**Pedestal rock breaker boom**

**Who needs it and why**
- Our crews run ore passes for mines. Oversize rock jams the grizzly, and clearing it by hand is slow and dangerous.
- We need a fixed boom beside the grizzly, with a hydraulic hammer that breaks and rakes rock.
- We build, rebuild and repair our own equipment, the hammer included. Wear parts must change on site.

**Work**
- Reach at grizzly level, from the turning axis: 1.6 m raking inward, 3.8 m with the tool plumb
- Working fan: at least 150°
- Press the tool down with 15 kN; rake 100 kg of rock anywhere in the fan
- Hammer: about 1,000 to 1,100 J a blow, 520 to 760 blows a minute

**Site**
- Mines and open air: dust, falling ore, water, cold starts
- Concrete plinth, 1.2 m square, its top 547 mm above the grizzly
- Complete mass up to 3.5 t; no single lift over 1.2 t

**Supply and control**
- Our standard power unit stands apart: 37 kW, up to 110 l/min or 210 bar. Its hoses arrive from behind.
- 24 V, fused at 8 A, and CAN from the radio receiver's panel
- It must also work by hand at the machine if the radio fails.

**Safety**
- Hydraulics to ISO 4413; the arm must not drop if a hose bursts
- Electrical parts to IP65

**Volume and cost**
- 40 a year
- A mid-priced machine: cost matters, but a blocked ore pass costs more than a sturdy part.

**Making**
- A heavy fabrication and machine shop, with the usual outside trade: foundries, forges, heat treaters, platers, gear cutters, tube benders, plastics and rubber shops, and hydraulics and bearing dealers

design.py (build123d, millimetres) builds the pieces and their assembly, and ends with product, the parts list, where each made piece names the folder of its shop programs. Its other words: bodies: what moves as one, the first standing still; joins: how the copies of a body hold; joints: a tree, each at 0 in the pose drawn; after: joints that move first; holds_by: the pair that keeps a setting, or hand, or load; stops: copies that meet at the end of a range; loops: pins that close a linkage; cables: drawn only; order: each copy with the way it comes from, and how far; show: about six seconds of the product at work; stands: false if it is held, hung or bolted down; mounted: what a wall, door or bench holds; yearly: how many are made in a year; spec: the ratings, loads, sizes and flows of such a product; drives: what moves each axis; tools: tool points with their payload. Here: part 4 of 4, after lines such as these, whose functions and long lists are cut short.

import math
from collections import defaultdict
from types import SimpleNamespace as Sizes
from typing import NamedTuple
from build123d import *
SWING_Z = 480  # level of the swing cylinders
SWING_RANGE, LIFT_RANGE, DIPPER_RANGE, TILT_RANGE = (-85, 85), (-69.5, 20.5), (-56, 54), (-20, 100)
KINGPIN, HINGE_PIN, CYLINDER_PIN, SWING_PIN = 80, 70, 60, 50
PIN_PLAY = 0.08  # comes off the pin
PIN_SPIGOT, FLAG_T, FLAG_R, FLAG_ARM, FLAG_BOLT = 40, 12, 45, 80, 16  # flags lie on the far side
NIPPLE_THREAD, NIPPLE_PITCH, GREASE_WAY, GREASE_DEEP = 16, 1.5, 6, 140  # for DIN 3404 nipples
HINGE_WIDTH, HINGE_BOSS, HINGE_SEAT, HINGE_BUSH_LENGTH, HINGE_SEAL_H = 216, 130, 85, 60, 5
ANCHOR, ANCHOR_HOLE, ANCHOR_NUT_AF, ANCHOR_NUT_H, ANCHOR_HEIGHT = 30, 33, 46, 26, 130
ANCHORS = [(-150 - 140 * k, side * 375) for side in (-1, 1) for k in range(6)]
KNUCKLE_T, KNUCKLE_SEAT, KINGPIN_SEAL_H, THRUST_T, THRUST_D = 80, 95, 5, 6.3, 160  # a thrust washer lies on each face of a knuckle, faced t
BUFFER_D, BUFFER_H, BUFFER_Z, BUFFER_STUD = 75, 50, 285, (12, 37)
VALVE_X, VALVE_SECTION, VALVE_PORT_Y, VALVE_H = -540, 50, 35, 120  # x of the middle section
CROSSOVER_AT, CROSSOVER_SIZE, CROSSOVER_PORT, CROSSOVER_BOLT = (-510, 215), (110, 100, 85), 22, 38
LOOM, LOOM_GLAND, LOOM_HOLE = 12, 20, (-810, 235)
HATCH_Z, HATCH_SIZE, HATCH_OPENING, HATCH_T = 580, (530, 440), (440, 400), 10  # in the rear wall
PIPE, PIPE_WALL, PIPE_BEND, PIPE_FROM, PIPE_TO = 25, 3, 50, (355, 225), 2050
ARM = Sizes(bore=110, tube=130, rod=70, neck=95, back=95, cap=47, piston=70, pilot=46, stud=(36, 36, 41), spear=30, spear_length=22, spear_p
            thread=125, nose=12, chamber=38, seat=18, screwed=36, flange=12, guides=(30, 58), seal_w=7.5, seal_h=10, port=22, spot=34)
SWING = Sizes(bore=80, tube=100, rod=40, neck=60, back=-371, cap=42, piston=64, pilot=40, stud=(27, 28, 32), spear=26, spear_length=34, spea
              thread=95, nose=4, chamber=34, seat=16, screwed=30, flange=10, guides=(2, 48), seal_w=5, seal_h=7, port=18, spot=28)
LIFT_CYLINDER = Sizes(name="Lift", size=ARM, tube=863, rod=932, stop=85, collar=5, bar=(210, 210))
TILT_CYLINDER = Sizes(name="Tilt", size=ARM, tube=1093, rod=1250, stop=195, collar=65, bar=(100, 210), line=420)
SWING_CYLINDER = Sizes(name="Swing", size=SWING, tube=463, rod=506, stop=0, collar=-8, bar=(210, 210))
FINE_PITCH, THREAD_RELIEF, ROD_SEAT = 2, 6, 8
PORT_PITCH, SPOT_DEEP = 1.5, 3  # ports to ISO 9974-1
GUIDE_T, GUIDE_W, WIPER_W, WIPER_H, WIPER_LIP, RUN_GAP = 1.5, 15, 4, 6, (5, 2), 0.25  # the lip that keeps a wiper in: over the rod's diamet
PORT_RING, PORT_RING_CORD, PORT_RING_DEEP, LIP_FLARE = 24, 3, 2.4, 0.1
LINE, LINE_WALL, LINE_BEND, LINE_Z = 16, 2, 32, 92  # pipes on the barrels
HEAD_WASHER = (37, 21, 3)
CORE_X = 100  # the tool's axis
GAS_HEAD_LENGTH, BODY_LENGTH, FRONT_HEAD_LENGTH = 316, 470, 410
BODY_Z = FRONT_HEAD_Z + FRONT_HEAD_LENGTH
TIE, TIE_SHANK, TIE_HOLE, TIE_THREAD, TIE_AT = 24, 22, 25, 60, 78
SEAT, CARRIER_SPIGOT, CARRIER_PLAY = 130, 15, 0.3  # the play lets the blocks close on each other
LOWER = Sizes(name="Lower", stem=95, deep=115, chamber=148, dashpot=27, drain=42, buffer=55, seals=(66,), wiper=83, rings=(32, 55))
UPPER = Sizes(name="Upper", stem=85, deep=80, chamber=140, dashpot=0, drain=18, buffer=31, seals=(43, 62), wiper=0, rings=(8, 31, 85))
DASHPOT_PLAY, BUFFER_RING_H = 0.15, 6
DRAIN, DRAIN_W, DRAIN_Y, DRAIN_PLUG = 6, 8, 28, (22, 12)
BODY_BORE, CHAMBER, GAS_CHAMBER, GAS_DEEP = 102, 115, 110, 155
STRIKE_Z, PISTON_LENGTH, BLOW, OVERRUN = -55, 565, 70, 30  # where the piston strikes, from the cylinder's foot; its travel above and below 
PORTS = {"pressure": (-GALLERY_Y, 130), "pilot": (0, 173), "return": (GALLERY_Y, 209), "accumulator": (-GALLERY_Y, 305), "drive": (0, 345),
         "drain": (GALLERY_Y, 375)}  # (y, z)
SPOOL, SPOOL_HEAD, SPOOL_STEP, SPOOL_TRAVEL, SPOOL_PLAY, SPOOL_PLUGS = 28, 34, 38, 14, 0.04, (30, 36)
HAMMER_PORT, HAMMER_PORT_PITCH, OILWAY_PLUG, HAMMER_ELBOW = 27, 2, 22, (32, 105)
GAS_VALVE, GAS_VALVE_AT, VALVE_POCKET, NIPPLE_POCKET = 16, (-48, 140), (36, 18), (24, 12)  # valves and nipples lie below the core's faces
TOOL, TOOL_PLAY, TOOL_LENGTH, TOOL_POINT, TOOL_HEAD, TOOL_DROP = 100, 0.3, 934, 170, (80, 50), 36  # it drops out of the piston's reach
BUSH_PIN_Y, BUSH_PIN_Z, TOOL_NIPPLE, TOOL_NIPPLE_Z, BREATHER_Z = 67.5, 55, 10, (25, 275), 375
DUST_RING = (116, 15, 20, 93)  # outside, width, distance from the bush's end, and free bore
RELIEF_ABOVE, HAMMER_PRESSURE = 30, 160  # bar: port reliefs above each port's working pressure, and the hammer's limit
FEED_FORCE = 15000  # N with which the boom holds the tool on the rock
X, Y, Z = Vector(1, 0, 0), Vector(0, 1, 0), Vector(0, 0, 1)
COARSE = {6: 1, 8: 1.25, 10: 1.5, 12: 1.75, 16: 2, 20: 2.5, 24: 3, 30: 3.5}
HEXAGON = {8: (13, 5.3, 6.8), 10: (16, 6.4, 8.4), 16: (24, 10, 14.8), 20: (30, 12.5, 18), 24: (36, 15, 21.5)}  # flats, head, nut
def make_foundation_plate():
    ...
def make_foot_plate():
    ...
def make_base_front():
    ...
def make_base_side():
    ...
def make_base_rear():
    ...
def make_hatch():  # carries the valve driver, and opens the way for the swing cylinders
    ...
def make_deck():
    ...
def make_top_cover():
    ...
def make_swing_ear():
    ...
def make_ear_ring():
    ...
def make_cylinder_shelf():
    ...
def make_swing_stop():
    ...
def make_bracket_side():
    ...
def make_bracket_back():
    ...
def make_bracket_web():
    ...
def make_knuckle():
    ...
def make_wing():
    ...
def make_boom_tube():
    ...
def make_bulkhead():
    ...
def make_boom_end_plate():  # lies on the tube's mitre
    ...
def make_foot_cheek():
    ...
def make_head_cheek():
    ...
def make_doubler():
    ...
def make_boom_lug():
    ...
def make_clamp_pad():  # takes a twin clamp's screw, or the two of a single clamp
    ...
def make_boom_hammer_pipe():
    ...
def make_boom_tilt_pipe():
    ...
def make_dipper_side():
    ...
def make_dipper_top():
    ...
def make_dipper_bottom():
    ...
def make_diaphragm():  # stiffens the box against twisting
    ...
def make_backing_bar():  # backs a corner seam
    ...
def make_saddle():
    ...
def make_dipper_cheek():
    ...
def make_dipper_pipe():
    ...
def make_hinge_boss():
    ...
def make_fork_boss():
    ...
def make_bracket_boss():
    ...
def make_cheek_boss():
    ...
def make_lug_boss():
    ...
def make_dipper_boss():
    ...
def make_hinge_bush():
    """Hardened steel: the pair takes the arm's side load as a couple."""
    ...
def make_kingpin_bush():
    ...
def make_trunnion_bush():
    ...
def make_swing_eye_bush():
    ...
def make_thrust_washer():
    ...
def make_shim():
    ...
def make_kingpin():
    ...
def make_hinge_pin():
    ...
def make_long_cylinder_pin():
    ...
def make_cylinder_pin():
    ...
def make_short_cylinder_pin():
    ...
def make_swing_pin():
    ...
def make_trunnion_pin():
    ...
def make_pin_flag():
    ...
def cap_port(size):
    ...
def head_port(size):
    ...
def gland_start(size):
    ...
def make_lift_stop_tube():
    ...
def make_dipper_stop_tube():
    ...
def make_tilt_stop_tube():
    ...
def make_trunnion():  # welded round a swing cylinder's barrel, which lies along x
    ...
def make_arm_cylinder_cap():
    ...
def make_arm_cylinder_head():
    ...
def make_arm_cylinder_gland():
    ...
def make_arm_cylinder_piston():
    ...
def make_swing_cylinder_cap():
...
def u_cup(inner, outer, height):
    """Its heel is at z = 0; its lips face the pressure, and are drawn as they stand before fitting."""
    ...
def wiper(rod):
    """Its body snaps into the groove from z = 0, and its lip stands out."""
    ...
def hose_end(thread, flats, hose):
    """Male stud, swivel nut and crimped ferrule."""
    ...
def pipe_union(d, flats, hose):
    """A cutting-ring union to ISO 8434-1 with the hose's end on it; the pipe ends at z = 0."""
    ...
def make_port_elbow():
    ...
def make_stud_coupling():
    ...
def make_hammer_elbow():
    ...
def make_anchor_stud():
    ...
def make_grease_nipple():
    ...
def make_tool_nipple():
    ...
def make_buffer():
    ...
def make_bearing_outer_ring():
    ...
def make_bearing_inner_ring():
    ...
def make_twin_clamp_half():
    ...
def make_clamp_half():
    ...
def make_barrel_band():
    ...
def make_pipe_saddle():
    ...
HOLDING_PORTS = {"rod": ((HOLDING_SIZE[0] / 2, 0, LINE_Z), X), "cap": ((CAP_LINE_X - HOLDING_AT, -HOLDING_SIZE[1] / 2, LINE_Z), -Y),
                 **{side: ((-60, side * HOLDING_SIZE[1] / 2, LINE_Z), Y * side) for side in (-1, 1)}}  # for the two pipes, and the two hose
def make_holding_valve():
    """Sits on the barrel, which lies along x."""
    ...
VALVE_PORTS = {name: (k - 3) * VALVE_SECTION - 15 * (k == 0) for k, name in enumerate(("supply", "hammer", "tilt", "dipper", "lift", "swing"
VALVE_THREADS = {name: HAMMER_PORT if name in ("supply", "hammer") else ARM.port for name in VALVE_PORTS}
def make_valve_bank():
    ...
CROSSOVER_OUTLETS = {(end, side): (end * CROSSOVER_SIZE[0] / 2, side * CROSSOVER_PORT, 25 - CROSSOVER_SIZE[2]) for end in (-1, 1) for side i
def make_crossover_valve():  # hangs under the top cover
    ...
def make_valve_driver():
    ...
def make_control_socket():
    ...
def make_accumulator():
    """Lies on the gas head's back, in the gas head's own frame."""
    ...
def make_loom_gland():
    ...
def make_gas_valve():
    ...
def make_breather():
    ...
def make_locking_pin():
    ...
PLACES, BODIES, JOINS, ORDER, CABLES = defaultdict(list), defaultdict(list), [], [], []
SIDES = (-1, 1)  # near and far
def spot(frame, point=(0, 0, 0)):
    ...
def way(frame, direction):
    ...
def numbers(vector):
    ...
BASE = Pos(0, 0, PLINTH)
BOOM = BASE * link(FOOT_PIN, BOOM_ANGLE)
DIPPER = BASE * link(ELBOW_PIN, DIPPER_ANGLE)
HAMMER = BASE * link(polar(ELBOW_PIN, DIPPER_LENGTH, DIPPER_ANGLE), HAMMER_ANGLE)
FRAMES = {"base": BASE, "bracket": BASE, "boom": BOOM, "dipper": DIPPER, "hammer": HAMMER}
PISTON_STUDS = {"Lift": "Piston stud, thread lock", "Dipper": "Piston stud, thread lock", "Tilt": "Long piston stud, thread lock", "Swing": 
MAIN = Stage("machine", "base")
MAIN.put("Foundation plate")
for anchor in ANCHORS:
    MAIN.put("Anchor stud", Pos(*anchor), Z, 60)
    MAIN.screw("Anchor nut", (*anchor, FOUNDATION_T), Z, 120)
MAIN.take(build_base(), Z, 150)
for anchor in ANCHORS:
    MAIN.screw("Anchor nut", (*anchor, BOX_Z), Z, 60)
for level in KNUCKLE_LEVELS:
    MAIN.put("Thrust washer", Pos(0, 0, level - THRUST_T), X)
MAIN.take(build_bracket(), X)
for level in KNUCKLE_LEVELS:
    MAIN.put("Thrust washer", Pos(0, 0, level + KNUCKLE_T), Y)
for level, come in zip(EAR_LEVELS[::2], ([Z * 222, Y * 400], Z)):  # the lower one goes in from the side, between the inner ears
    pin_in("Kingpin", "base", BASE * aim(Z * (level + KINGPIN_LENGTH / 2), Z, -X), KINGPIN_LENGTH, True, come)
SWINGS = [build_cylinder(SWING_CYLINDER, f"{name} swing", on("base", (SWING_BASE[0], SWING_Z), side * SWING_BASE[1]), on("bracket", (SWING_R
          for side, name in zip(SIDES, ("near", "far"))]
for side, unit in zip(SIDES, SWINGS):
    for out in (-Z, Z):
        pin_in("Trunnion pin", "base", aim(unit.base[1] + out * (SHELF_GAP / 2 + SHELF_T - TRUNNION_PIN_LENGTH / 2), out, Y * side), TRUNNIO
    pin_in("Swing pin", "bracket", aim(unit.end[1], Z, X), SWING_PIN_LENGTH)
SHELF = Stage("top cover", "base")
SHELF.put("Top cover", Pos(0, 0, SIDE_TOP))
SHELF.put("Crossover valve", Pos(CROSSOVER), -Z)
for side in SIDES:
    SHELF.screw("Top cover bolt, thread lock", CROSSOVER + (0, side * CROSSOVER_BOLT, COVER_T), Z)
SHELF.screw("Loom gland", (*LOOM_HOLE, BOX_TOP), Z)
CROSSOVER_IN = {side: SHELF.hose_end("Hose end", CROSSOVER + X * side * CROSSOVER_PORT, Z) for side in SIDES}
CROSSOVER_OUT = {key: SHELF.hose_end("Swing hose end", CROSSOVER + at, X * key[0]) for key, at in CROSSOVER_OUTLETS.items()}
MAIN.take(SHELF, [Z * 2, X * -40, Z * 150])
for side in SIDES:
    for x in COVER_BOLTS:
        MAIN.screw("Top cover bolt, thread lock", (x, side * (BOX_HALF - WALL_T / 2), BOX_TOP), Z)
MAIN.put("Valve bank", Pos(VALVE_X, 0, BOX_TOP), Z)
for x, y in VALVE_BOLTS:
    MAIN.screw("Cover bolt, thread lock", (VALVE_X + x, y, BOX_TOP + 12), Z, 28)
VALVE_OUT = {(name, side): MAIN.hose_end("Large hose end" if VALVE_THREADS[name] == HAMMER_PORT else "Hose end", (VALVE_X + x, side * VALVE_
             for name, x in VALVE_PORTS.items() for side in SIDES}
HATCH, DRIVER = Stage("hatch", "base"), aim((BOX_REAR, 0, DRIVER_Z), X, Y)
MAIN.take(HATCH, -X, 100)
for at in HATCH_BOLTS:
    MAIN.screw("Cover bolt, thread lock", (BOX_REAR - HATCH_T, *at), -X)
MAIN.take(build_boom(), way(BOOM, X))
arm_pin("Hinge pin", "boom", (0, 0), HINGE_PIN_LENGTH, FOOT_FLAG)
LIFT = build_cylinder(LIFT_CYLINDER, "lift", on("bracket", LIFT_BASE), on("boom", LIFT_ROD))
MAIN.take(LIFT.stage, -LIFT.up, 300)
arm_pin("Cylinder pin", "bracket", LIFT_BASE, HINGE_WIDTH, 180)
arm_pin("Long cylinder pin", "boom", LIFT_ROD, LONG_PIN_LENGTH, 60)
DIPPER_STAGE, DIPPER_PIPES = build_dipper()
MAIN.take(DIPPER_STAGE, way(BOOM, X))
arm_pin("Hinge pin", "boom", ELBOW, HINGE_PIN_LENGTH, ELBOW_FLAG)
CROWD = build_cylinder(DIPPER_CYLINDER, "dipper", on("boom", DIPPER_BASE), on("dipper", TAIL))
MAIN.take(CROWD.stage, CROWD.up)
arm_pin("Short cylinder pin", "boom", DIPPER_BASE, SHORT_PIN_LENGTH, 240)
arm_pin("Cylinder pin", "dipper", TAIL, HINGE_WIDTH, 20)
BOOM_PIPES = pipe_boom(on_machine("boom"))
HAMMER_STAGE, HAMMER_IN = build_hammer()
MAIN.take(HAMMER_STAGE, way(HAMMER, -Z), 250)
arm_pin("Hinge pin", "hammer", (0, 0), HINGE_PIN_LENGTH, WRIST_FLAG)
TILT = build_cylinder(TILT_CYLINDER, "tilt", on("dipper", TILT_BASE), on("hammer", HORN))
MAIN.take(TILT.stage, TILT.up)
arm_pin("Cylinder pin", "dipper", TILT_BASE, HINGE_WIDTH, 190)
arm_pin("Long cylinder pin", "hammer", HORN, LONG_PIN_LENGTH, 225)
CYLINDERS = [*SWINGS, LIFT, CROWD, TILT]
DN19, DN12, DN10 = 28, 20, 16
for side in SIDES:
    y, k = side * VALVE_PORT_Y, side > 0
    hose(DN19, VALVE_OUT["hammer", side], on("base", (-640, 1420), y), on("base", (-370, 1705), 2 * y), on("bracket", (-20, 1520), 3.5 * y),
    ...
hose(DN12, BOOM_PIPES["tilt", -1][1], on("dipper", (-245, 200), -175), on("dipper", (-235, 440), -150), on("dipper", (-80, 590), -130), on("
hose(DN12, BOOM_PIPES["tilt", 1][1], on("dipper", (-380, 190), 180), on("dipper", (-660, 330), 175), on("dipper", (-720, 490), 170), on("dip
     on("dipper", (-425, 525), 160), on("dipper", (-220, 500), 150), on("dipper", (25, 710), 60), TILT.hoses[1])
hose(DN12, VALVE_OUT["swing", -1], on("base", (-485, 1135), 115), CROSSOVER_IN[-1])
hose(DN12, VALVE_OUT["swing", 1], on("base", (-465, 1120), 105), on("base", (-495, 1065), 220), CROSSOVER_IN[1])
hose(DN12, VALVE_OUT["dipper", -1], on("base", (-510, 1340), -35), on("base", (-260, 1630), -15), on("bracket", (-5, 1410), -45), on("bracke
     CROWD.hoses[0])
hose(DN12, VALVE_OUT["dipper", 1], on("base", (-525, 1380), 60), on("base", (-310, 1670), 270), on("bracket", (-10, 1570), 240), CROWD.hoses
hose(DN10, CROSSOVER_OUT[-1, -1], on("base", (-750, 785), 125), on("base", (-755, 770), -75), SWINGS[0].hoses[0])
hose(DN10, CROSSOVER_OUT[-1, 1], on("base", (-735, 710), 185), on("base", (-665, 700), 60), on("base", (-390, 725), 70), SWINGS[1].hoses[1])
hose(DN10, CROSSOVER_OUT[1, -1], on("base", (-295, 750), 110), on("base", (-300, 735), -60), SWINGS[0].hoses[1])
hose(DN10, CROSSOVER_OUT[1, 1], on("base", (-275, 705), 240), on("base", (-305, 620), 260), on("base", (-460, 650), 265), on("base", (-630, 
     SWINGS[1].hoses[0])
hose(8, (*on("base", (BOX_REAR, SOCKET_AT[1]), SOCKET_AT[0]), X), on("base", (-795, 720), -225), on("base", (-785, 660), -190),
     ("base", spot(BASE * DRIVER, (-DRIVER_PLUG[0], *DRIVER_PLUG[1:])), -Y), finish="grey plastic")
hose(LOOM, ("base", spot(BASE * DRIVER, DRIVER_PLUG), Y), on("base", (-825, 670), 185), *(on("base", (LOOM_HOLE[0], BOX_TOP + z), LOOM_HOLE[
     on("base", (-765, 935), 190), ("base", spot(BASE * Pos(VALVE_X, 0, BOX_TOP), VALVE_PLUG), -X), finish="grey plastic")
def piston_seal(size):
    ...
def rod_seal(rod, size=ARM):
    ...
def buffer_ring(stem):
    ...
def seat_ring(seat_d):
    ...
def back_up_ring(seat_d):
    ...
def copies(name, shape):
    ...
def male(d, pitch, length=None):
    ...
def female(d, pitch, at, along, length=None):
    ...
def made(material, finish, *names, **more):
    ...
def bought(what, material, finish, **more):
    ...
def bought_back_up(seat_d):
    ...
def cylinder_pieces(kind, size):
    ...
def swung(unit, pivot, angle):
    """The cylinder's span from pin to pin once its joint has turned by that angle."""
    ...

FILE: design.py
def torque(unit, pivot, bar, pulls=False):
    """N m about the pivot, as drawn."""
    area = math.pi / 4 * (unit.size.bore ** 2 - pulls * unit.size.rod ** 2)
    return area * bar / 10 * (unit.base[1] - pivot).cross(swung(unit, pivot, 0).normalized()).dot(unit.axis) / 1000


def cylinder_joints(unit, pivot, limits):
    spans = [swung(unit, pivot, limits[0] + (limits[1] - limits[0]) * k / 40) for k in range(41)]
    drawn = swung(unit, pivot, 0)
    strokes = [span.length - drawn.length for span in spans]
    return [{"name": f"{unit.name} eye", "type": "hinge", "on": unit.base[0], "moves": f"{unit.name} barrel", "at": numbers(unit.base[1]), "axis": numbers(unit.axis)},
            {"name": f"{unit.name} stroke", "type": "slide", "on": f"{unit.name} barrel", "moves": f"{unit.name} rod", "at": numbers(unit.end[1]), "axis": numbers(drawn.normalized()),
             "range": [round(min(strokes), 1), round(max(strokes), 1)]}]


def drive(joint, units, pivot, speed, pulls):
    rated, peak = (round(sum(abs(torque(unit, pivot, unit.bar[pull] + more, pull)) for unit, pull in zip(units, pulls)), -2) for more in (0, RELIEF_ABOVE))
    return {"joint": joint, "by": [units[0].tube, units[0].piston], "rated": rated, "peak": peak, "speed": speed, "brake": True}


def cylinder_flows(unit):
    """From each port to the chamber behind it."""
    size, frame, head = unit.size, FRAMES[f"{unit.name} barrel"], unit.mouth + head_port(unit.size)[0].at[2]
    side = -1 if unit is LIFT else 1
    ways = (((size.back + cap_port(size)[0].at[2], 0, side * (size.tube / 2 - SPOT_DEEP - 2)), (size.back + size.cap + 40, 0, 0)),
            ((head, 0, size.head / 2 - SPOT_DEEP - 2), (unit.mouth + gland_start(size) - 1, 0, size.bore / 2 - 4)))
    return [{"of": "oil", "bar": bar, "in": numbers(spot(frame, a)), "out": numbers(spot(frame, b)), "bore": 6} for bar, (a, b) in zip(unit.bar, ways)]


def hammer_flow(side, z, **positions):
    """From the pressure elbow (-1) or the return elbow (1) to the chamber at that height in the hammer's cylinder."""
    mouth, chamber = HAMMER_IN[side][1] + way(HAMMER, X) * 3, spot(HAMMER, (CORE_X - CHAMBER / 2 + 3, 0, BODY_Z + z))
    return {"of": "oil", "bar": HAMMER_PRESSURE, "in": numbers(mouth), "out": numbers(chamber), "bore": 5, **positions}


def strike(blows):
    """The rock pushes the tool in, the piston strikes it, and the tool drops again."""
    moves = [{"tool": TOOL_DROP, "blow": OVERRUN}, *blows * [{"blow": OVERRUN + 55, "spool": SPOOL_TRAVEL}, {"blow": OVERRUN, "spool": 0}], {"tool": 0, "blow": 0}]
    return [{"move": move, "seconds": 0.1} for move in moves]


RETURNING, STRIKING = {"spool": 0, "blow": OVERRUN}, {"spool": SPOOL_TRAVEL, "blow": OVERRUN}
S355, CRMO, SEAL = "structural steel S355", "alloy steel 42CrMo4", "polyurethane rubber"
RED, BLACK, ZINC = "#c8202a paint", "black paint", "zinc steel"
SWING_AXIS, TIP = spot(BASE, Z * SWING_Z), spot(HAMMER, (CORE_X, 0, TOOL_TOP - TOOL_LENGTH))
STRIKE, TOOL_WAY = spot(HAMMER, (CORE_X, 0, TOOL_TOP)), way(HAMMER, Z)

if __name__ == "__main__":
    assembly = Compound(children=[
        *copies("Foundation plate", make_foundation_plate()),  # Foundation plate
        *copies("Anchor stud", make_anchor_stud()),  # Anchor stud
        *copies("Anchor nut", nut(ANCHOR, ANCHOR_NUT_AF, ANCHOR_NUT_H)),  # Anchor nut
        *copies("Foot plate", make_foot_plate()),  # Foot plate
        *copies("Base front", make_base_front()),  # Base front
        *copies("Base rear", make_base_rear()),  # Base rear
        *copies("Cylinder shelf", make_cylinder_shelf()),  # Cylinder shelf
        *copies("Base side", make_base_side()),  # Base side
        *copies("Deck", make_deck()),  # Deck
        *copies("Swing ear", make_swing_ear()),  # Swing ear
        *copies("Ear ring", make_ear_ring()),  # Ear ring
        *copies("Swing stop", make_swing_stop()),  # Swing stop
        *copies("Buffer", make_buffer()),  # Buffer
        *copies("Swing cylinder barrel", make_swing_cylinder_barrel()),  # Swing cylinder barrel
        *copies("Swing cylinder cap", make_swing_cylinder_cap()),  # Swing cylinder cap
        *copies("Swing cylinder eye", make_swing_cylinder_eye()),  # Swing cylinder eye
        *copies("Swing cylinder head", make_swing_cylinder_head()),  # Swing cylinder head
        *copies("Trunnion", make_trunnion()),  # Trunnion
        *copies("Trunnion bush", make_trunnion_bush()),  # Trunnion bush
        *copies("Trunnion pin", make_trunnion_pin()),  # Trunnion pin
        *copies("Swing eye bush", make_swing_eye_bush()),  # Swing eye bush
        *copies("Swing cylinder gland", make_swing_cylinder_gland()),  # Swing cylinder gland
        *copies("Swing cylinder rod guide", plain_ring(SWING.rod + 2 * GUIDE_T, SWING.rod, GUIDE_W)),  # Swing cylinder rod guide
        *copies("Swing cylinder rod seal", rod_seal(SWING.rod, SWING)),  # Swing cylinder rod seal
        *copies("Swing cylinder wiper", wiper(SWING.rod)),  # Swing cylinder wiper
        *copies("Swing cylinder gland ring", seat_ring(SWING.seat_d)),  # Swing cylinder gland ring
        *copies("Swing cylinder back-up ring", back_up_ring(SWING.seat_d)),  # Swing cylinder back-up ring
        *copies("Swing cylinder piston", make_swing_cylinder_piston()),  # Swing cylinder piston
        *copies("Swing cylinder piston guide", plain_ring(SWING.bore - PIN_PLAY, SWING.bore - 2 * GUIDE_T, GUIDE_W)),  # Swing cylinder piston guide
        *copies("Swing cylinder piston seal", piston_seal(SWING)),  # Swing cylinder piston seal
        *copies("Port ring", o_ring(PORT_RING, PORT_RING_CORD)),  # Port ring
        *copies("Swing cylinder rod", make_swing_cylinder_rod()),  # Swing cylinder rod
        *copies("Swing piston stud, thread lock", piston_stud(SWING_CYLINDER)),  # Swing piston stud, thread lock
        *copies("Swing hose end", hose_end(SWING.port, 22, DN10)),  # Swing hose end
        *copies("Swing pin", make_swing_pin()),  # Swing pin
        *copies("Pin flag", make_pin_flag()),  # Pin flag
        *copies("Grease nipple", make_grease_nipple()),  # Grease nipple
        *copies("Flag bolt, thread lock", hex_bolt(FLAG_BOLT, 30)),  # Flag bolt, thread lock
        *copies("Thrust washer", make_thrust_washer()),  # Thrust washer
        *copies("Bracket back", make_bracket_back()),  # Bracket back
        *copies("Bracket side", make_bracket_side()),  # Bracket side
        *copies("Bracket boss", make_bracket_boss()),  # Bracket boss
        *copies("Hinge boss", make_hinge_boss()),  # Hinge boss
        *copies("Bracket web", make_bracket_web()),  # Bracket web
        *copies("Knuckle", make_knuckle()),  # Knuckle
        *copies("Wing", make_wing()),  # Wing
        *copies("Kingpin bush", make_kingpin_bush()),  # Kingpin bush
        *copies("Kingpin seal", u_cup(KINGPIN, KNUCKLE_SEAT, KINGPIN_SEAL_H)),  # Kingpin seal
        *copies("Hinge bush", make_hinge_bush()),  # Hinge bush
        *copies("Hinge seal", u_cup(HINGE_PIN, HINGE_SEAT, HINGE_SEAL_H)),  # Hinge seal
        *copies("Shim", make_shim()),  # Shim
        *copies("Kingpin", make_kingpin()),  # Kingpin
        *copies("Top cover", make_top_cover()),  # Top cover
        *copies("Crossover valve", make_crossover_valve()),  # Crossover valve
        *copies("Top cover bolt, thread lock", hex_bolt(8, 25)),  # Top cover bolt, thread lock
        *copies("Loom gland", make_loom_gland()),  # Loom gland
        *copies("Hose end", hose_end(ARM.port, 27, DN12)),  # Hose end
        *copies("Valve bank", make_valve_bank()),  # Valve bank
        *copies("Cover bolt, thread lock", hex_bolt(10, 25)),  # Cover bolt, thread lock
        *copies("Large hose end", hose_end(HAMMER_PORT, 36, DN19)),  # Large hose end
        *copies("Hatch", make_hatch()),  # Hatch
        *copies("Valve driver", make_valve_driver()),  # Valve driver
        *copies("Driver screw, thread lock", cap_screw(6, 12)),  # Driver screw, thread lock
        *copies("Control socket", make_control_socket()),  # Control socket
        *copies("Boom tube", make_boom_tube()),  # Boom tube
        *copies("Bulkhead", make_bulkhead()),  # Bulkhead
        *copies("Boom end plate", make_boom_end_plate()),  # Boom end plate
        *copies("Boom lug", make_boom_lug()),  # Boom lug
        *copies("Lug boss", make_lug_boss()),  # Lug boss
        *copies("Foot cheek", make_foot_cheek()),  # Foot cheek
        *copies("Fork boss", make_fork_boss()),  # Fork boss
        *copies("Doubler", make_doubler()),  # Doubler
        *copies("Head cheek", make_head_cheek()),  # Head cheek
        *copies("Cheek boss", make_cheek_boss()),  # Cheek boss
        *copies("Clamp pad", make_clamp_pad()),  # Clamp pad
        *copies("Hinge pin", make_hinge_pin()),  # Hinge pin
        *copies("Lift cylinder barrel", make_lift_cylinder_barrel()),  # Lift cylinder barrel
        *copies("Arm cylinder cap", make_arm_cylinder_cap()),  # Arm cylinder cap
        *copies("Arm cylinder eye", make_arm_cylinder_eye()),  # Arm cylinder eye
        *copies("Arm cylinder head", make_arm_cylinder_head()),  # Arm cylinder head
        *copies("Valve pad", make_valve_pad()),  # Valve pad
        *copies("Eye bearing outer ring", make_bearing_outer_ring()),  # Eye bearing outer ring
        *copies("Eye bearing inner ring", make_bearing_inner_ring()),  # Eye bearing inner ring
        *copies("Arm cylinder gland", make_arm_cylinder_gland()),  # Arm cylinder gland
        *copies("Arm cylinder rod guide", plain_ring(ARM.rod + 2 * GUIDE_T, ARM.rod, GUIDE_W)),  # Arm cylinder rod guide
        *copies("Arm cylinder rod seal", rod_seal(ARM.rod, ARM)),  # Arm cylinder rod seal
        *copies("Arm cylinder wiper", wiper(ARM.rod)),  # Arm cylinder wiper
        *copies("Arm cylinder gland ring", seat_ring(ARM.seat_d)),  # Arm cylinder gland ring
        *copies("Arm cylinder back-up ring", back_up_ring(ARM.seat_d)),  # Arm cylinder back-up ring
        *copies("Cushion ring", seat_ring(ARM.bore)),  # Cushion ring
        *copies("Cushion back-up ring", back_up_ring(ARM.bore)),  # Cushion back-up ring
        *copies("Arm cylinder piston", make_arm_cylinder_piston()),  # Arm cylinder piston
        *copies("Arm cylinder piston guide", plain_ring(ARM.bore - PIN_PLAY, ARM.bore - 2 * GUIDE_T, GUIDE_W)),  # Arm cylinder piston guide
        *copies("Arm cylinder piston seal", piston_seal(ARM)),  # Arm cylinder piston seal
        *copies("Lift cylinder rod", make_lift_cylinder_rod()),  # Lift cylinder rod
        *copies("Piston stud, thread lock", piston_stud(LIFT_CYLINDER)),  # Piston stud, thread lock
        *copies("Lift stop tube", make_lift_stop_tube()),  # Lift stop tube
        *copies("Port elbow", make_port_elbow()),  # Port elbow
        *copies("Lift rod line", make_lift_rod_line()),  # Lift rod line
        *copies("Holding valve", make_holding_valve()),  # Holding valve
        *copies("Stud coupling", make_stud_coupling()),  # Stud coupling
        *copies("Holding valve screw, thread lock", cap_screw(8, 55)),  # Holding valve screw, thread lock
        *copies("Lift cap line", make_lift_cap_line()),  # Lift cap line
        *copies("Cylinder pin", make_cylinder_pin()),  # Cylinder pin
        *copies("Long cylinder pin", make_long_cylinder_pin()),  # Long cylinder pin
        *copies("Dipper bottom", make_dipper_bottom()),  # Dipper bottom
        *copies("Dipper side", make_dipper_side()),  # Dipper side
        *copies("Backing bar", make_backing_bar()),  # Backing bar
        *copies("Diaphragm", make_diaphragm()),  # Diaphragm
        *copies("Dipper top", make_dipper_top()),  # Dipper top
        *copies("Dipper cheek", make_dipper_cheek()),  # Dipper cheek
        *copies("Dipper boss", make_dipper_boss()),  # Dipper boss
        *copies("Saddle", make_saddle()),  # Saddle
        *copies("Clamp half", make_clamp_half()),  # Clamp half
        *copies("Dipper pipe", make_dipper_pipe()),  # Dipper pipe
        *copies("Clamp screw, thread lock", cap_screw(6, 50)),  # Clamp screw, thread lock
        *copies("Pipe union", pipe_union(PIPE, 46, DN19)),  # Pipe union
        *copies("Dipper cylinder barrel", make_dipper_cylinder_barrel()),  # Dipper cylinder barrel
        *copies("Dipper cylinder rod", make_dipper_cylinder_rod()),  # Dipper cylinder rod
        *copies("Dipper stop tube", make_dipper_stop_tube()),  # Dipper stop tube
        *copies("Dipper rod line", make_dipper_rod_line()),  # Dipper rod line
        *copies("Pipe saddle", make_pipe_saddle()),  # Pipe saddle
        *copies("Barrel band", make_barrel_band()),  # Barrel band
        *copies("Rod line valve", pipe_union(LINE, 30, DN12)),  # Rod line valve
        *copies("Cap port valve", hose_end(ARM.port, 27, DN12 + 2)),  # Cap port valve
        *copies("Short cylinder pin", make_short_cylinder_pin()),  # Short cylinder pin
        *copies("Twin clamp half", make_twin_clamp_half()),  # Twin clamp half
        *copies("Boom hammer pipe", make_boom_hammer_pipe()),  # Boom hammer pipe
        *copies("Boom tilt pipe", make_boom_tilt_pipe()),  # Boom tilt pipe
        *copies("Twin clamp screw, thread lock", cap_screw(8, 50)),  # Twin clamp screw, thread lock
        *copies("Housing front", make_housing_front()),  # Housing front
        *copies("Housing side", make_housing_side()),  # Housing side
        *copies("Housing back", make_housing_back()),  # Housing back
        *copies("Housing slope", make_housing_slope()),  # Housing slope
        *copies("Housing flange", make_housing_flange()),  # Housing flange
        *copies("Shoe", make_shoe()),  # Shoe
        *copies("Wear strip", make_wear_strip()),  # Wear strip
        *copies("Housing rib", make_housing_rib()),  # Housing rib
        *copies("Gusset", make_gusset()),  # Gusset
        *copies("Bottom damper", make_bottom_damper()),  # Bottom damper
        *copies("Back guide", make_back_guide()),  # Back guide
        *copies("Side guide", make_side_guide()),  # Side guide
        *copies("Front guide", make_front_guide()),  # Front guide
        *copies("Front head", make_front_head()),  # Front head
        *copies("Upper tool bush", make_upper_tool_bush()),  # Upper tool bush
        *copies("Lower tool bush", make_lower_tool_bush()),  # Lower tool bush
        *copies("Locking pin", make_locking_pin()),  # Locking pin
        *copies("Dust ring", plain_ring(DUST_RING[0], DUST_RING[3], DUST_RING[1])),  # Dust ring
        *copies("Hammer cylinder", make_hammer_cylinder()),  # Hammer cylinder
        *copies("Drain plug", make_drain_plug()),  # Drain plug
        *copies("Dowel", make_dowel()),  # Dowel
        *copies("Hammer piston", make_hammer_piston()),  # Hammer piston
        *copies("Lower seal carrier", make_lower_seal_carrier()),  # Lower seal carrier
        *copies("Lower buffer ring", buffer_ring(LOWER.stem)),  # Lower buffer ring
        *copies("Lower stem seal", rod_seal(LOWER.stem)),  # Lower stem seal
        *copies("Stem wiper", wiper(LOWER.stem)),  # Stem wiper
        *copies("Carrier ring", seat_ring(SEAT)),  # Carrier ring
        *copies("Upper seal carrier", make_upper_seal_carrier()),  # Upper seal carrier
        *copies("Upper buffer ring", buffer_ring(UPPER.stem)),  # Upper buffer ring
        *copies("Upper stem seal", rod_seal(UPPER.stem)),  # Upper stem seal
        *copies("Gas head", make_gas_head()),  # Gas head
        *copies("Tie rod nut, thread lock", nut(TIE, *HEXAGON[TIE][::2])),  # Tie rod nut, thread lock
        *copies("Tie rod", make_tie_rod()),  # Tie rod
        *copies("Valve block", make_valve_block()),  # Valve block
        *copies("Spool", make_spool()),  # Spool
        *copies("Small spool plug", screw_plug(SPOOL_PLUGS[0])),  # Small spool plug
        *copies("Large spool plug", screw_plug(SPOOL_PLUGS[1])),  # Large spool plug
        *copies("Oilway plug", screw_plug(OILWAY_PLUG)),  # Oilway plug
        *copies("Hammer elbow", make_hammer_elbow()),  # Hammer elbow
        *copies("Valve block screw, thread lock", cap_screw(12, 80)),  # Valve block screw, thread lock
        *copies("Accumulator", make_accumulator()),  # Accumulator
        *copies("Accumulator screw, thread lock", cap_screw(12, 55)),  # Accumulator screw, thread lock
        *copies("Gas valve", make_gas_valve()),  # Gas valve
        *copies("Tool nipple", make_tool_nipple()),  # Tool nipple
        *copies("Breather", make_breather()),  # Breather

        *copies("Back cover", make_back_cover()),  # Back cover
        *copies("Head plate", make_head_plate()),  # Head plate
        *copies("Head ear", make_head_ear()),  # Head ear
        *copies("Head web", make_head_web()),  # Head web
        *copies("Top damper", make_top_damper()),  # Top damper
        *copies("Head bolt", hex_bolt(20, 100)),  # Head bolt
        *copies("Head washer", plain_ring(*HEAD_WASHER)),  # Head washer
        *copies("Head nut", make_head_nut()),  # Head nut
        *copies("Tool", make_tool()),  # Tool
        *copies("Retainer bar", make_retainer_bar()),  # Retainer bar
        *copies("Tilt cylinder barrel", make_tilt_cylinder_barrel()),  # Tilt cylinder barrel
        *copies("Tilt cylinder rod", make_tilt_cylinder_rod()),  # Tilt cylinder rod
        *copies("Long piston stud, thread lock", piston_stud(TILT_CYLINDER)),  # Long piston stud, thread lock
        *copies("Tilt stop tube", make_tilt_stop_tube()),  # Tilt stop tube
        *copies("Tilt rod line", make_tilt_rod_line()),  # Tilt rod line
    ])

product = {
    "name": "Pedestal rock breaker boom",
    "yearly": 40,
    "pieces": {
        **made(S355, "grey paint", "Foundation plate"),
        **made(S355, RED, "Foot plate", "Base front", "Base side", "Base rear", "Deck", "Top cover", "Hatch", "Swing ear", "Ear ring", "Cylinder shelf", "Swing stop",
               "Bracket side", "Bracket back", "Bracket web", "Knuckle", "Wing", "Boom tube", "Bulkhead", "Boom end plate", "Foot cheek", "Head cheek", "Doubler", "Boom lug",
               "Dipper side", "Dipper top", "Dipper bottom", "Diaphragm", "Backing bar", "Saddle", "Dipper cheek",
               "Hinge boss", "Fork boss", "Bracket boss", "Cheek boss", "Lug boss", "Dipper boss", "Head plate", "Head ear", "Head web",
               "Housing flange", "Housing side", "Housing front", "Housing back", "Housing slope", "Back cover", "Housing rib", "Gusset", "Clamp pad"),
        **made("wear steel 450 HB", RED, "Shoe", "Wear strip"),
        **made("phosphor bronze", "bronze", "Kingpin bush", "Swing eye bush", "Trunnion bush", "Thrust washer"),
        **made(S355, "steel", "Pin flag", "Lift stop tube", "Dipper stop tube", "Tilt stop tube"),
        **made("stainless steel 304", "steel", "Shim"),
        **made(CRMO, "steel", "Kingpin", "Hinge pin", "Long cylinder pin", "Cylinder pin", "Short cylinder pin", "Swing pin", "Trunnion pin", "Tool", "Retainer bar", "Tie rod"),
        **made(S355, BLACK, "Lift cylinder barrel", "Dipper cylinder barrel", "Tilt cylinder barrel", "Swing cylinder barrel", "Trunnion", "Valve pad"),
        **made("steel C45", "chrome", "Lift cylinder rod", "Dipper cylinder rod", "Tilt cylinder rod"),
        **made(CRMO, "chrome", "Swing cylinder rod"),  # sold quenched and tempered; its tapped end takes the blow at the end of the swing
        **cylinder_pieces("Arm cylinder", ARM),
        **cylinder_pieces("Swing cylinder", SWING),
        **made("mild steel S235", "dark grey paint", "Boom hammer pipe", "Boom tilt pipe", "Dipper pipe", "Lift rod line", "Dipper rod line", "Tilt rod line", "Lift cap line"),
        **made("acetal (POM)", "black plastic", "Side guide", "Front guide", "Back guide"),
        **made("TPU", "black rubber", "Top damper", "Bottom damper"),
        **made(CRMO, "blackened steel", "Gas head", "Hammer cylinder", "Front head", "Valve block", "Upper tool bush", "Lower tool bush"),
        **made("ductile iron", "steel", "Lower seal carrier", "Upper seal carrier"),
        **made("case-hardening steel 16MnCr5", "steel", "Hammer piston", "Spool", "Hinge bush"),
        "Anchor stud": bought("anchor stud M30, grade 8.8, galvanised", ZINC, ZINC, threads=[{"male": True, "d": ANCHOR, "pitch": COARSE[ANCHOR], "from": [0, 0, ANCHOR_HEIGHT], "to": [0, 0, 0]}]),
        "Anchor nut": bought("hexagon nut M30, grade 8, galvanised, set with thread lock", ZINC, "dark grey paint", threads=[female(ANCHOR, COARSE[ANCHOR], (0, 0, 0), Z, ANCHOR_NUT_H)]),
        "Flag bolt, thread lock": {"bought": "ISO4017 M16x30"},
        "Top cover bolt, thread lock": {"bought": "ISO4017 M8x25"},
        "Cover bolt, thread lock": {"bought": "ISO4017 M10x25", "finish": RED},
        "Head bolt": {"bought": "ISO4017 M20x100 10.9", "finish": RED},
        "Head washer": {"bought": "ISO7089 M20", "finish": RED},
        "Head nut": bought("nylon-insert nut ISO 7040 M20, full height, class 10", "steel", RED, threads=[female(20, COARSE[20], (0, 0, 0), Z, HEXAGON[20][2] + 4)]),
        "Tie rod nut, thread lock": {"bought": "ISO4032 M24"},
        **{PISTON_STUDS[cylinder.name]: bought(f"threaded stud DIN 976 M{cylinder.size.stud[0]}x{FINE_PITCH} x {stud_length(cylinder)}, class 10.9", "steel", "blackened steel",
                                               threads=male(cylinder.size.stud[0], FINE_PITCH, stud_length(cylinder))) for cylinder in (LIFT_CYLINDER, TILT_CYLINDER, SWING_CYLINDER)},
        "Dowel": {"bought": "ISO2338 10x24"},
        "Valve block screw, thread lock": {"bought": "ISO4762 M12x80 12.9"},
        "Accumulator screw, thread lock": {"bought": "ISO4762 M12x55"},
        "Twin clamp screw, thread lock": {"bought": "ISO4762 M8x50"},
        "Holding valve screw, thread lock": {"bought": "ISO4762 M8x55"},
        "Clamp screw, thread lock": {"bought": "ISO4762 M6x50"},
        "Driver screw, thread lock": {"bought": "ISO4762 M6x12"},
        "Locking pin": bought("spring pin ISO 8752 16 x 200", "spring steel", "blackened steel"),
        "Grease nipple": bought("grease nipple M16x1.5, DIN 3404, flat head", ZINC, ZINC, threads=male(NIPPLE_THREAD, NIPPLE_PITCH, 7)),
        "Tool nipple": bought("grease nipple M10x1, DIN 71412 A, straight", ZINC, ZINC, threads=male(TOOL_NIPPLE, 1, 5.5)),
        "Buffer": bought("rubber buffer 75 x 50, stud M12", "rubber NR", "black rubber", grams=380, threads=male(BUFFER_STUD[0], COARSE[BUFFER_STUD[0]], BUFFER_STUD[1])),
        "Eye bearing outer ring": bought("spherical plain bearing GE60ES-2RS, 60 x 90 x 44", "bearing steel 100Cr6", "blackened steel"),
        "Eye bearing inner ring": bought("spherical plain bearing GE60ES-2RS, 60 x 90 x 44", "bearing steel 100Cr6", "steel"),
        "Hinge seal": bought("pin wiper seal 70 x 85 x 5, metal-cased polyurethane", SEAL, "black rubber"),
        "Kingpin seal": bought("pin wiper seal 80 x 95 x 5, metal-cased polyurethane", SEAL, "black rubber"),
        "Cushion ring": bought("O-ring 103 x 4, NBR", "rubber NBR", "black rubber"),
        "Cushion back-up ring": bought_back_up(ARM.bore),
        "Port ring": {"bought": "ORING 24x3"},
        "Carrier ring": bought("O-ring 123 x 4, NBR", "rubber NBR", "black rubber"),
        **{f"{end.name} {piece}": bought(f"{what} {end.stem} x {end.stem + 2 * ARM.seal_w:g} x {height}, low-friction polyurethane for hydraulic hammers, 400 bar", SEAL, "blue")
           for end in (LOWER, UPPER) for piece, what, height in (("buffer ring", "buffer seal", BUFFER_RING_H), ("stem seal", "U-cup rod seal", ARM.seal_h))},
        "Stem wiper": bought("snap-in wiper seal 95 x 103 x 6, polyurethane", SEAL, "blue"),
        "Drain plug": bought("headless blanking plug M22x1.5 x 12 with hexagon socket and thread sealant, 100 bar", "steel", "blackened steel", threads=male(DRAIN_PLUG[0], PORT_PITCH, DRAIN_PLUG[1])),
        "Breather": bought("air check valve M16x1.5 with filter cap", ZINC, ZINC, threads=male(GAS_VALVE, PORT_PITCH)),
        "Dust ring": bought("foam dust seal ring 93 x 116 x 15", "foam", "dark grey rubber"),
        "Oilway plug": bought("blanking plug M22x1.5 with captive seal, 400 bar", ZINC, ZINC, threads=male(OILWAY_PLUG, PORT_PITCH)),
        "Small spool plug": bought("blanking plug M30x1.5 with captive seal, 400 bar", ZINC, ZINC, threads=male(SPOOL_PLUGS[0], PORT_PITCH)),
        "Large spool plug": bought("blanking plug M36x1.5 with captive seal, 400 bar", ZINC, ZINC, threads=male(SPOOL_PLUGS[1], PORT_PITCH)),
        "Gas valve": bought("nitrogen filling valve M16x1.5 with cap", ZINC, "blackened steel", threads=male(GAS_VALVE, PORT_PITCH)),
        "Accumulator": bought("diaphragm accumulator 0.3 l, flange mounted, 60 bar nitrogen, 250 bar", "steel", BLACK, grams=6500),
        "Hose end": bought("hose end DN12 with stud M22x1.5, 280 bar", ZINC, ZINC, threads=male(ARM.port, PORT_PITCH)),
        "Large hose end": bought("hose end DN19 with stud M27x2, 280 bar", ZINC, ZINC, threads=male(HAMMER_PORT, HAMMER_PORT_PITCH)),
        "Swing hose end": bought("hose end DN10 with stud M18x1.5, 330 bar", ZINC, ZINC, threads=male(SWING.port, PORT_PITCH)),
        "Cap port valve": bought("hose-burst valve M22x1.5 with hose end DN12, shuts at 110 l/min, 350 bar", ZINC, ZINC, threads=male(ARM.port, PORT_PITCH)),
        "Rod line valve": bought("hose-burst valve for 16 mm pipe with hose end DN12, shuts at 80 l/min, 350 bar", ZINC, ZINC),
        "Pipe union": bought("cutting-ring union for 25 mm pipe with hose end, 400 bar", ZINC, ZINC),
        "Port elbow": bought("adjustable stud elbow M22x1.5 for 16 mm pipe, 400 bar", ZINC, BLACK, threads=male(ARM.port, PORT_PITCH)),
        "Stud coupling": bought("cutting-ring stud coupling M22x1.5 for 16 mm pipe, 400 bar", ZINC, BLACK, threads=male(ARM.port, PORT_PITCH)),
        "Hammer elbow": bought("swivel elbow M27x2 with hose end DN19, 280 bar", ZINC, ZINC, threads=male(HAMMER_PORT, HAMMER_PORT_PITCH)),
        "Twin clamp half": bought("twin pipe clamp DIN 3015-3, group 3, for 25 mm pipes, aluminium", "aluminium", "aluminium"),
        "Clamp half": bought("pipe clamp DIN 3015-1, group 3, for a 25 mm pipe, aluminium", "aluminium", "aluminium"),
        "Barrel band": bought("band clamp 24 x 0.8, stainless", "stainless steel 304", "steel", flexible=True),
        "Pipe saddle": bought("saddle for a 16 mm pipe on a 130 mm barrel", "PP", "black plastic"),
        "Holding valve": bought("double over-centre valve, 90 l/min, 350 bar", "steel", BLACK, grams=3500,
                                threads=[female(ARM.port, PORT_PITCH, at, -out) for at, out in HOLDING_PORTS.values()]),
        "Crossover valve": bought("crossover relief valve, set to 240 bar, with two outlets on each line", "steel", BLACK, grams=6000,
                                  threads=[*[female(8, 1.25, (0, side * CROSSOVER_BOLT, 0), -Z, 16) for side in SIDES],
                                           *[female(ARM.port, PORT_PITCH, (side * CROSSOVER_PORT, 0, 0), -Z) for side in SIDES],
                                           *[female(SWING.port, PORT_PITCH, at, X * -end) for (end, _), at in CROSSOVER_OUTLETS.items()]]),
        "Valve bank": bought("proportional directional valve, 5 closed-centre sections with a pressure limit and a relief for each port, two with over-centre valves, adjustable stops on the travel of the tilt, dipper and swing spools, 130 l/min, 350 bar, 24 V solenoids, hand levers", "cast iron", BLACK, grams=48000,
                             threads=[female(VALVE_THREADS[name], HAMMER_PORT_PITCH if VALVE_THREADS[name] == HAMMER_PORT else PORT_PITCH, (x, side * VALVE_PORT_Y, VALVE_H), -Z)
                                      for name, x in VALVE_PORTS.items() for side in SIDES]),
        "Valve driver": bought("valve driver module, CAN, 10 PWM outputs, 24 V 8 A, IP67", "aluminium", "dark grey paint", grams=900),
        "Loom gland": bought("cable gland M20x1.5 for 7 to 13 mm, nickel-plated brass, IP68", "brass", "nickel", threads=male(LOOM_GLAND, 1.5, 7)),
        "Control socket": bought("circular connector M12 T, 4 pins, panel, front mount M16x1.5, 63 V, 12 A", "brass", "nickel", threads=male(16, 1.5, HATCH_T)),
    },
    "bodies": dict(BODIES),
    # Welds are MAG fillets; the cylinders' caps, heads and eyes are bevelled and welded right through. Beads, and the eyes' bevels, aren't drawn
    "joins": JOINS,
    "joints": [
        {"name": "swing", "type": "hinge", "on": "base", "moves": "bracket", "at": numbers(SWING_AXIS), "axis": [0, 0, 1], "range": SWING_RANGE},
        {"name": "lift", "type": "hinge", "on": "bracket", "moves": "boom", "at": numbers(BOOM.position), "axis": [0, -1, 0], "range": LIFT_RANGE},
        {"name": "dipper", "type": "hinge", "on": "boom", "moves": "dipper", "at": numbers(DIPPER.position), "axis": [0, -1, 0], "range": DIPPER_RANGE},
        {"name": "tilt", "type": "hinge", "on": "dipper", "moves": "hammer", "at": numbers(HAMMER.position), "axis": [0, -1, 0], "range": TILT_RANGE},
        *[joint for unit in SWINGS for joint in cylinder_joints(unit, SWING_AXIS, SWING_RANGE)],
        *cylinder_joints(LIFT, BOOM.position, LIFT_RANGE),
        *cylinder_joints(CROWD, DIPPER.position, DIPPER_RANGE),
        *cylinder_joints(TILT, HAMMER.position, TILT_RANGE),
        {"name": "blow", "type": "slide", "on": "hammer", "moves": "hammer piston", "at": numbers(STRIKE), "axis": numbers(TOOL_WAY), "range": [0, OVERRUN + BLOW], "holds_by": "load"},
        {"name": "tool", "type": "slide", "on": "hammer", "moves": "tool", "at": numbers(STRIKE), "axis": numbers(TOOL_WAY), "range": [0, TOOL_DROP], "after": {"blow": OVERRUN}, "holds_by": "load"},
        {"name": "spool", "type": "slide", "on": "hammer", "moves": "spool", "at": numbers(PLACES["Spool"][0].position), "axis": [0, -1, 0], "range": [0, SPOOL_TRAVEL], "holds_by": "load"},
    ],
    "loops": [{"between": [f"{unit.name} rod", unit.end[0]], "at": numbers(unit.end[1]), "axis": numbers(unit.axis)} for unit in CYLINDERS],
    "stops": [
        {"joint": "swing", "at": SWING_RANGE[0], "between": ["Bracket side-1", "Buffer-1"]},
        {"joint": "swing", "at": SWING_RANGE[1], "between": ["Bracket side-2", "Buffer-2"]},
        {"joint": "blow", "at": 0, "between": ["Hammer piston-1", "Lower seal carrier-1"]},
        {"joint": "blow", "at": OVERRUN + BLOW, "between": ["Hammer piston-1", "Upper seal carrier-1"]},
        {"joint": "tool", "at": TOOL_DROP, "between": ["Tool-1", "Upper tool bush-1"]},
        {"joint": "tool", "at": 0, "between": ["Tool-1", "Retainer bar-1"]},
        {"joint": "spool", "at": 0, "between": ["Spool-1", "Large spool plug-1"]},
        {"joint": "spool", "at": SPOOL_TRAVEL, "between": ["Spool-1", "Small spool plug-1"]},
    ],
    # Each is rated in the pose as drawn, for the stroke that lifts the load; the levers change along the ranges. In the last 18 degrees
    # of the swing one cylinder is past dead centre: at the buffer 7.4 kN m are left toward it, and 12.7 away from it.
    "drives": [
        drive("swing", SWINGS, SWING_AXIS, 8, (False, True)),
        drive("lift", [LIFT], BOOM.position, 8, (False,)),
        drive("dipper", [CROWD], DIPPER.position, 12, (True,)),
        drive("tilt", [TILT], HAMMER.position, 20, (True,)),
    ],
    "tools": [{"on": "Tool-1", "at": numbers(TIP), "payload_kg": 100}],
    # Oil: up to 110 l/min or 210 bar from the power-limited pump of the separate 37 kW unit, by the two supply hoses, to the valve bank.
    # Its sections feed the hammer (limited to 160 bar), the tilt and dipper cylinders (their cap sides to 100 bar, for their cushions), the lift cylinder, and the crossover valve,
    # whose two lines each reach the cap of one swing cylinder and the head of the other. Over-centre valves hold the load: the lift's on its
    # cylinder, the dipper's and the tilt's in their sections, with hose-burst valves at those two cylinders.
    # 24 V, fused at 8 A, and CAN come from the starter panel and its radio receiver to the control socket, and go on to the valve driver;
    # its ten outputs reach the five pairs of solenoids (1.2 A each, five at once at most) by the loom. The stop button on the radio console
    # drops the pump's contactor and the 24 V: the spools centre, and hold the arm. The arm has no sensors.
    "cables": CABLES,
    "order": [*ORDER, *MAIN.steps],
    "show": [
        {"move": {"swing": -20, "lift": 8, "dipper": 40, "tilt": 10}, "seconds": 1.2},
        {"move": {"swing": -45, "lift": -16, "dipper": 34, "tilt": 3}, "seconds": 1.2},
        *strike(3),
        {"move": {"swing": 0, "lift": 5, "dipper": 25, "tilt": 55}, "seconds": 1.2},
        {"move": {"swing": 45, "lift": 1, "dipper": 2, "tilt": 18}, "seconds": 1.2},
        *strike(3),
        {"move": {"swing": 25, "lift": 6, "dipper": 6, "tilt": 10}, "seconds": 0.6},
        {"move": {"swing": 0, "lift": 0, "dipper": 0, "tilt": 0}, "seconds": 0.6},
    ],
    "stands": False,
    "mounted": ["Foundation plate-1", *(f"Anchor stud-{k + 1}" for k in range(len(ANCHORS)))],
    "spec": {
        "grams": 2850000,
        "ip": 65,  # of the electric parts only; the base is vented and open below
        "use": "mine, outdoor",
        "loads": [{"on": "Tool-1", "newtons": FEED_FORCE, "way": numbers(TOOL_WAY), "at": numbers(TIP)}, {"in": "Hammer cylinder-1", "bar": HAMMER_PRESSURE},
                  *({"in": unit.tube, "bar": max(unit.bar) + RELIEF_ABOVE} for unit in CYLINDERS[1:])],
        "flows": [*(flow for unit in CYLINDERS[1:] for flow in cylinder_flows(unit)),
                  hammer_flow(-1, PORTS["pressure"][1]), hammer_flow(-1, BODY_LENGTH - UPPER.deep - 20, open=STRIKING, shut=RETURNING),
                  hammer_flow(1, BODY_LENGTH - UPPER.deep - 20, open=RETURNING, shut=STRIKING)],
    },
}
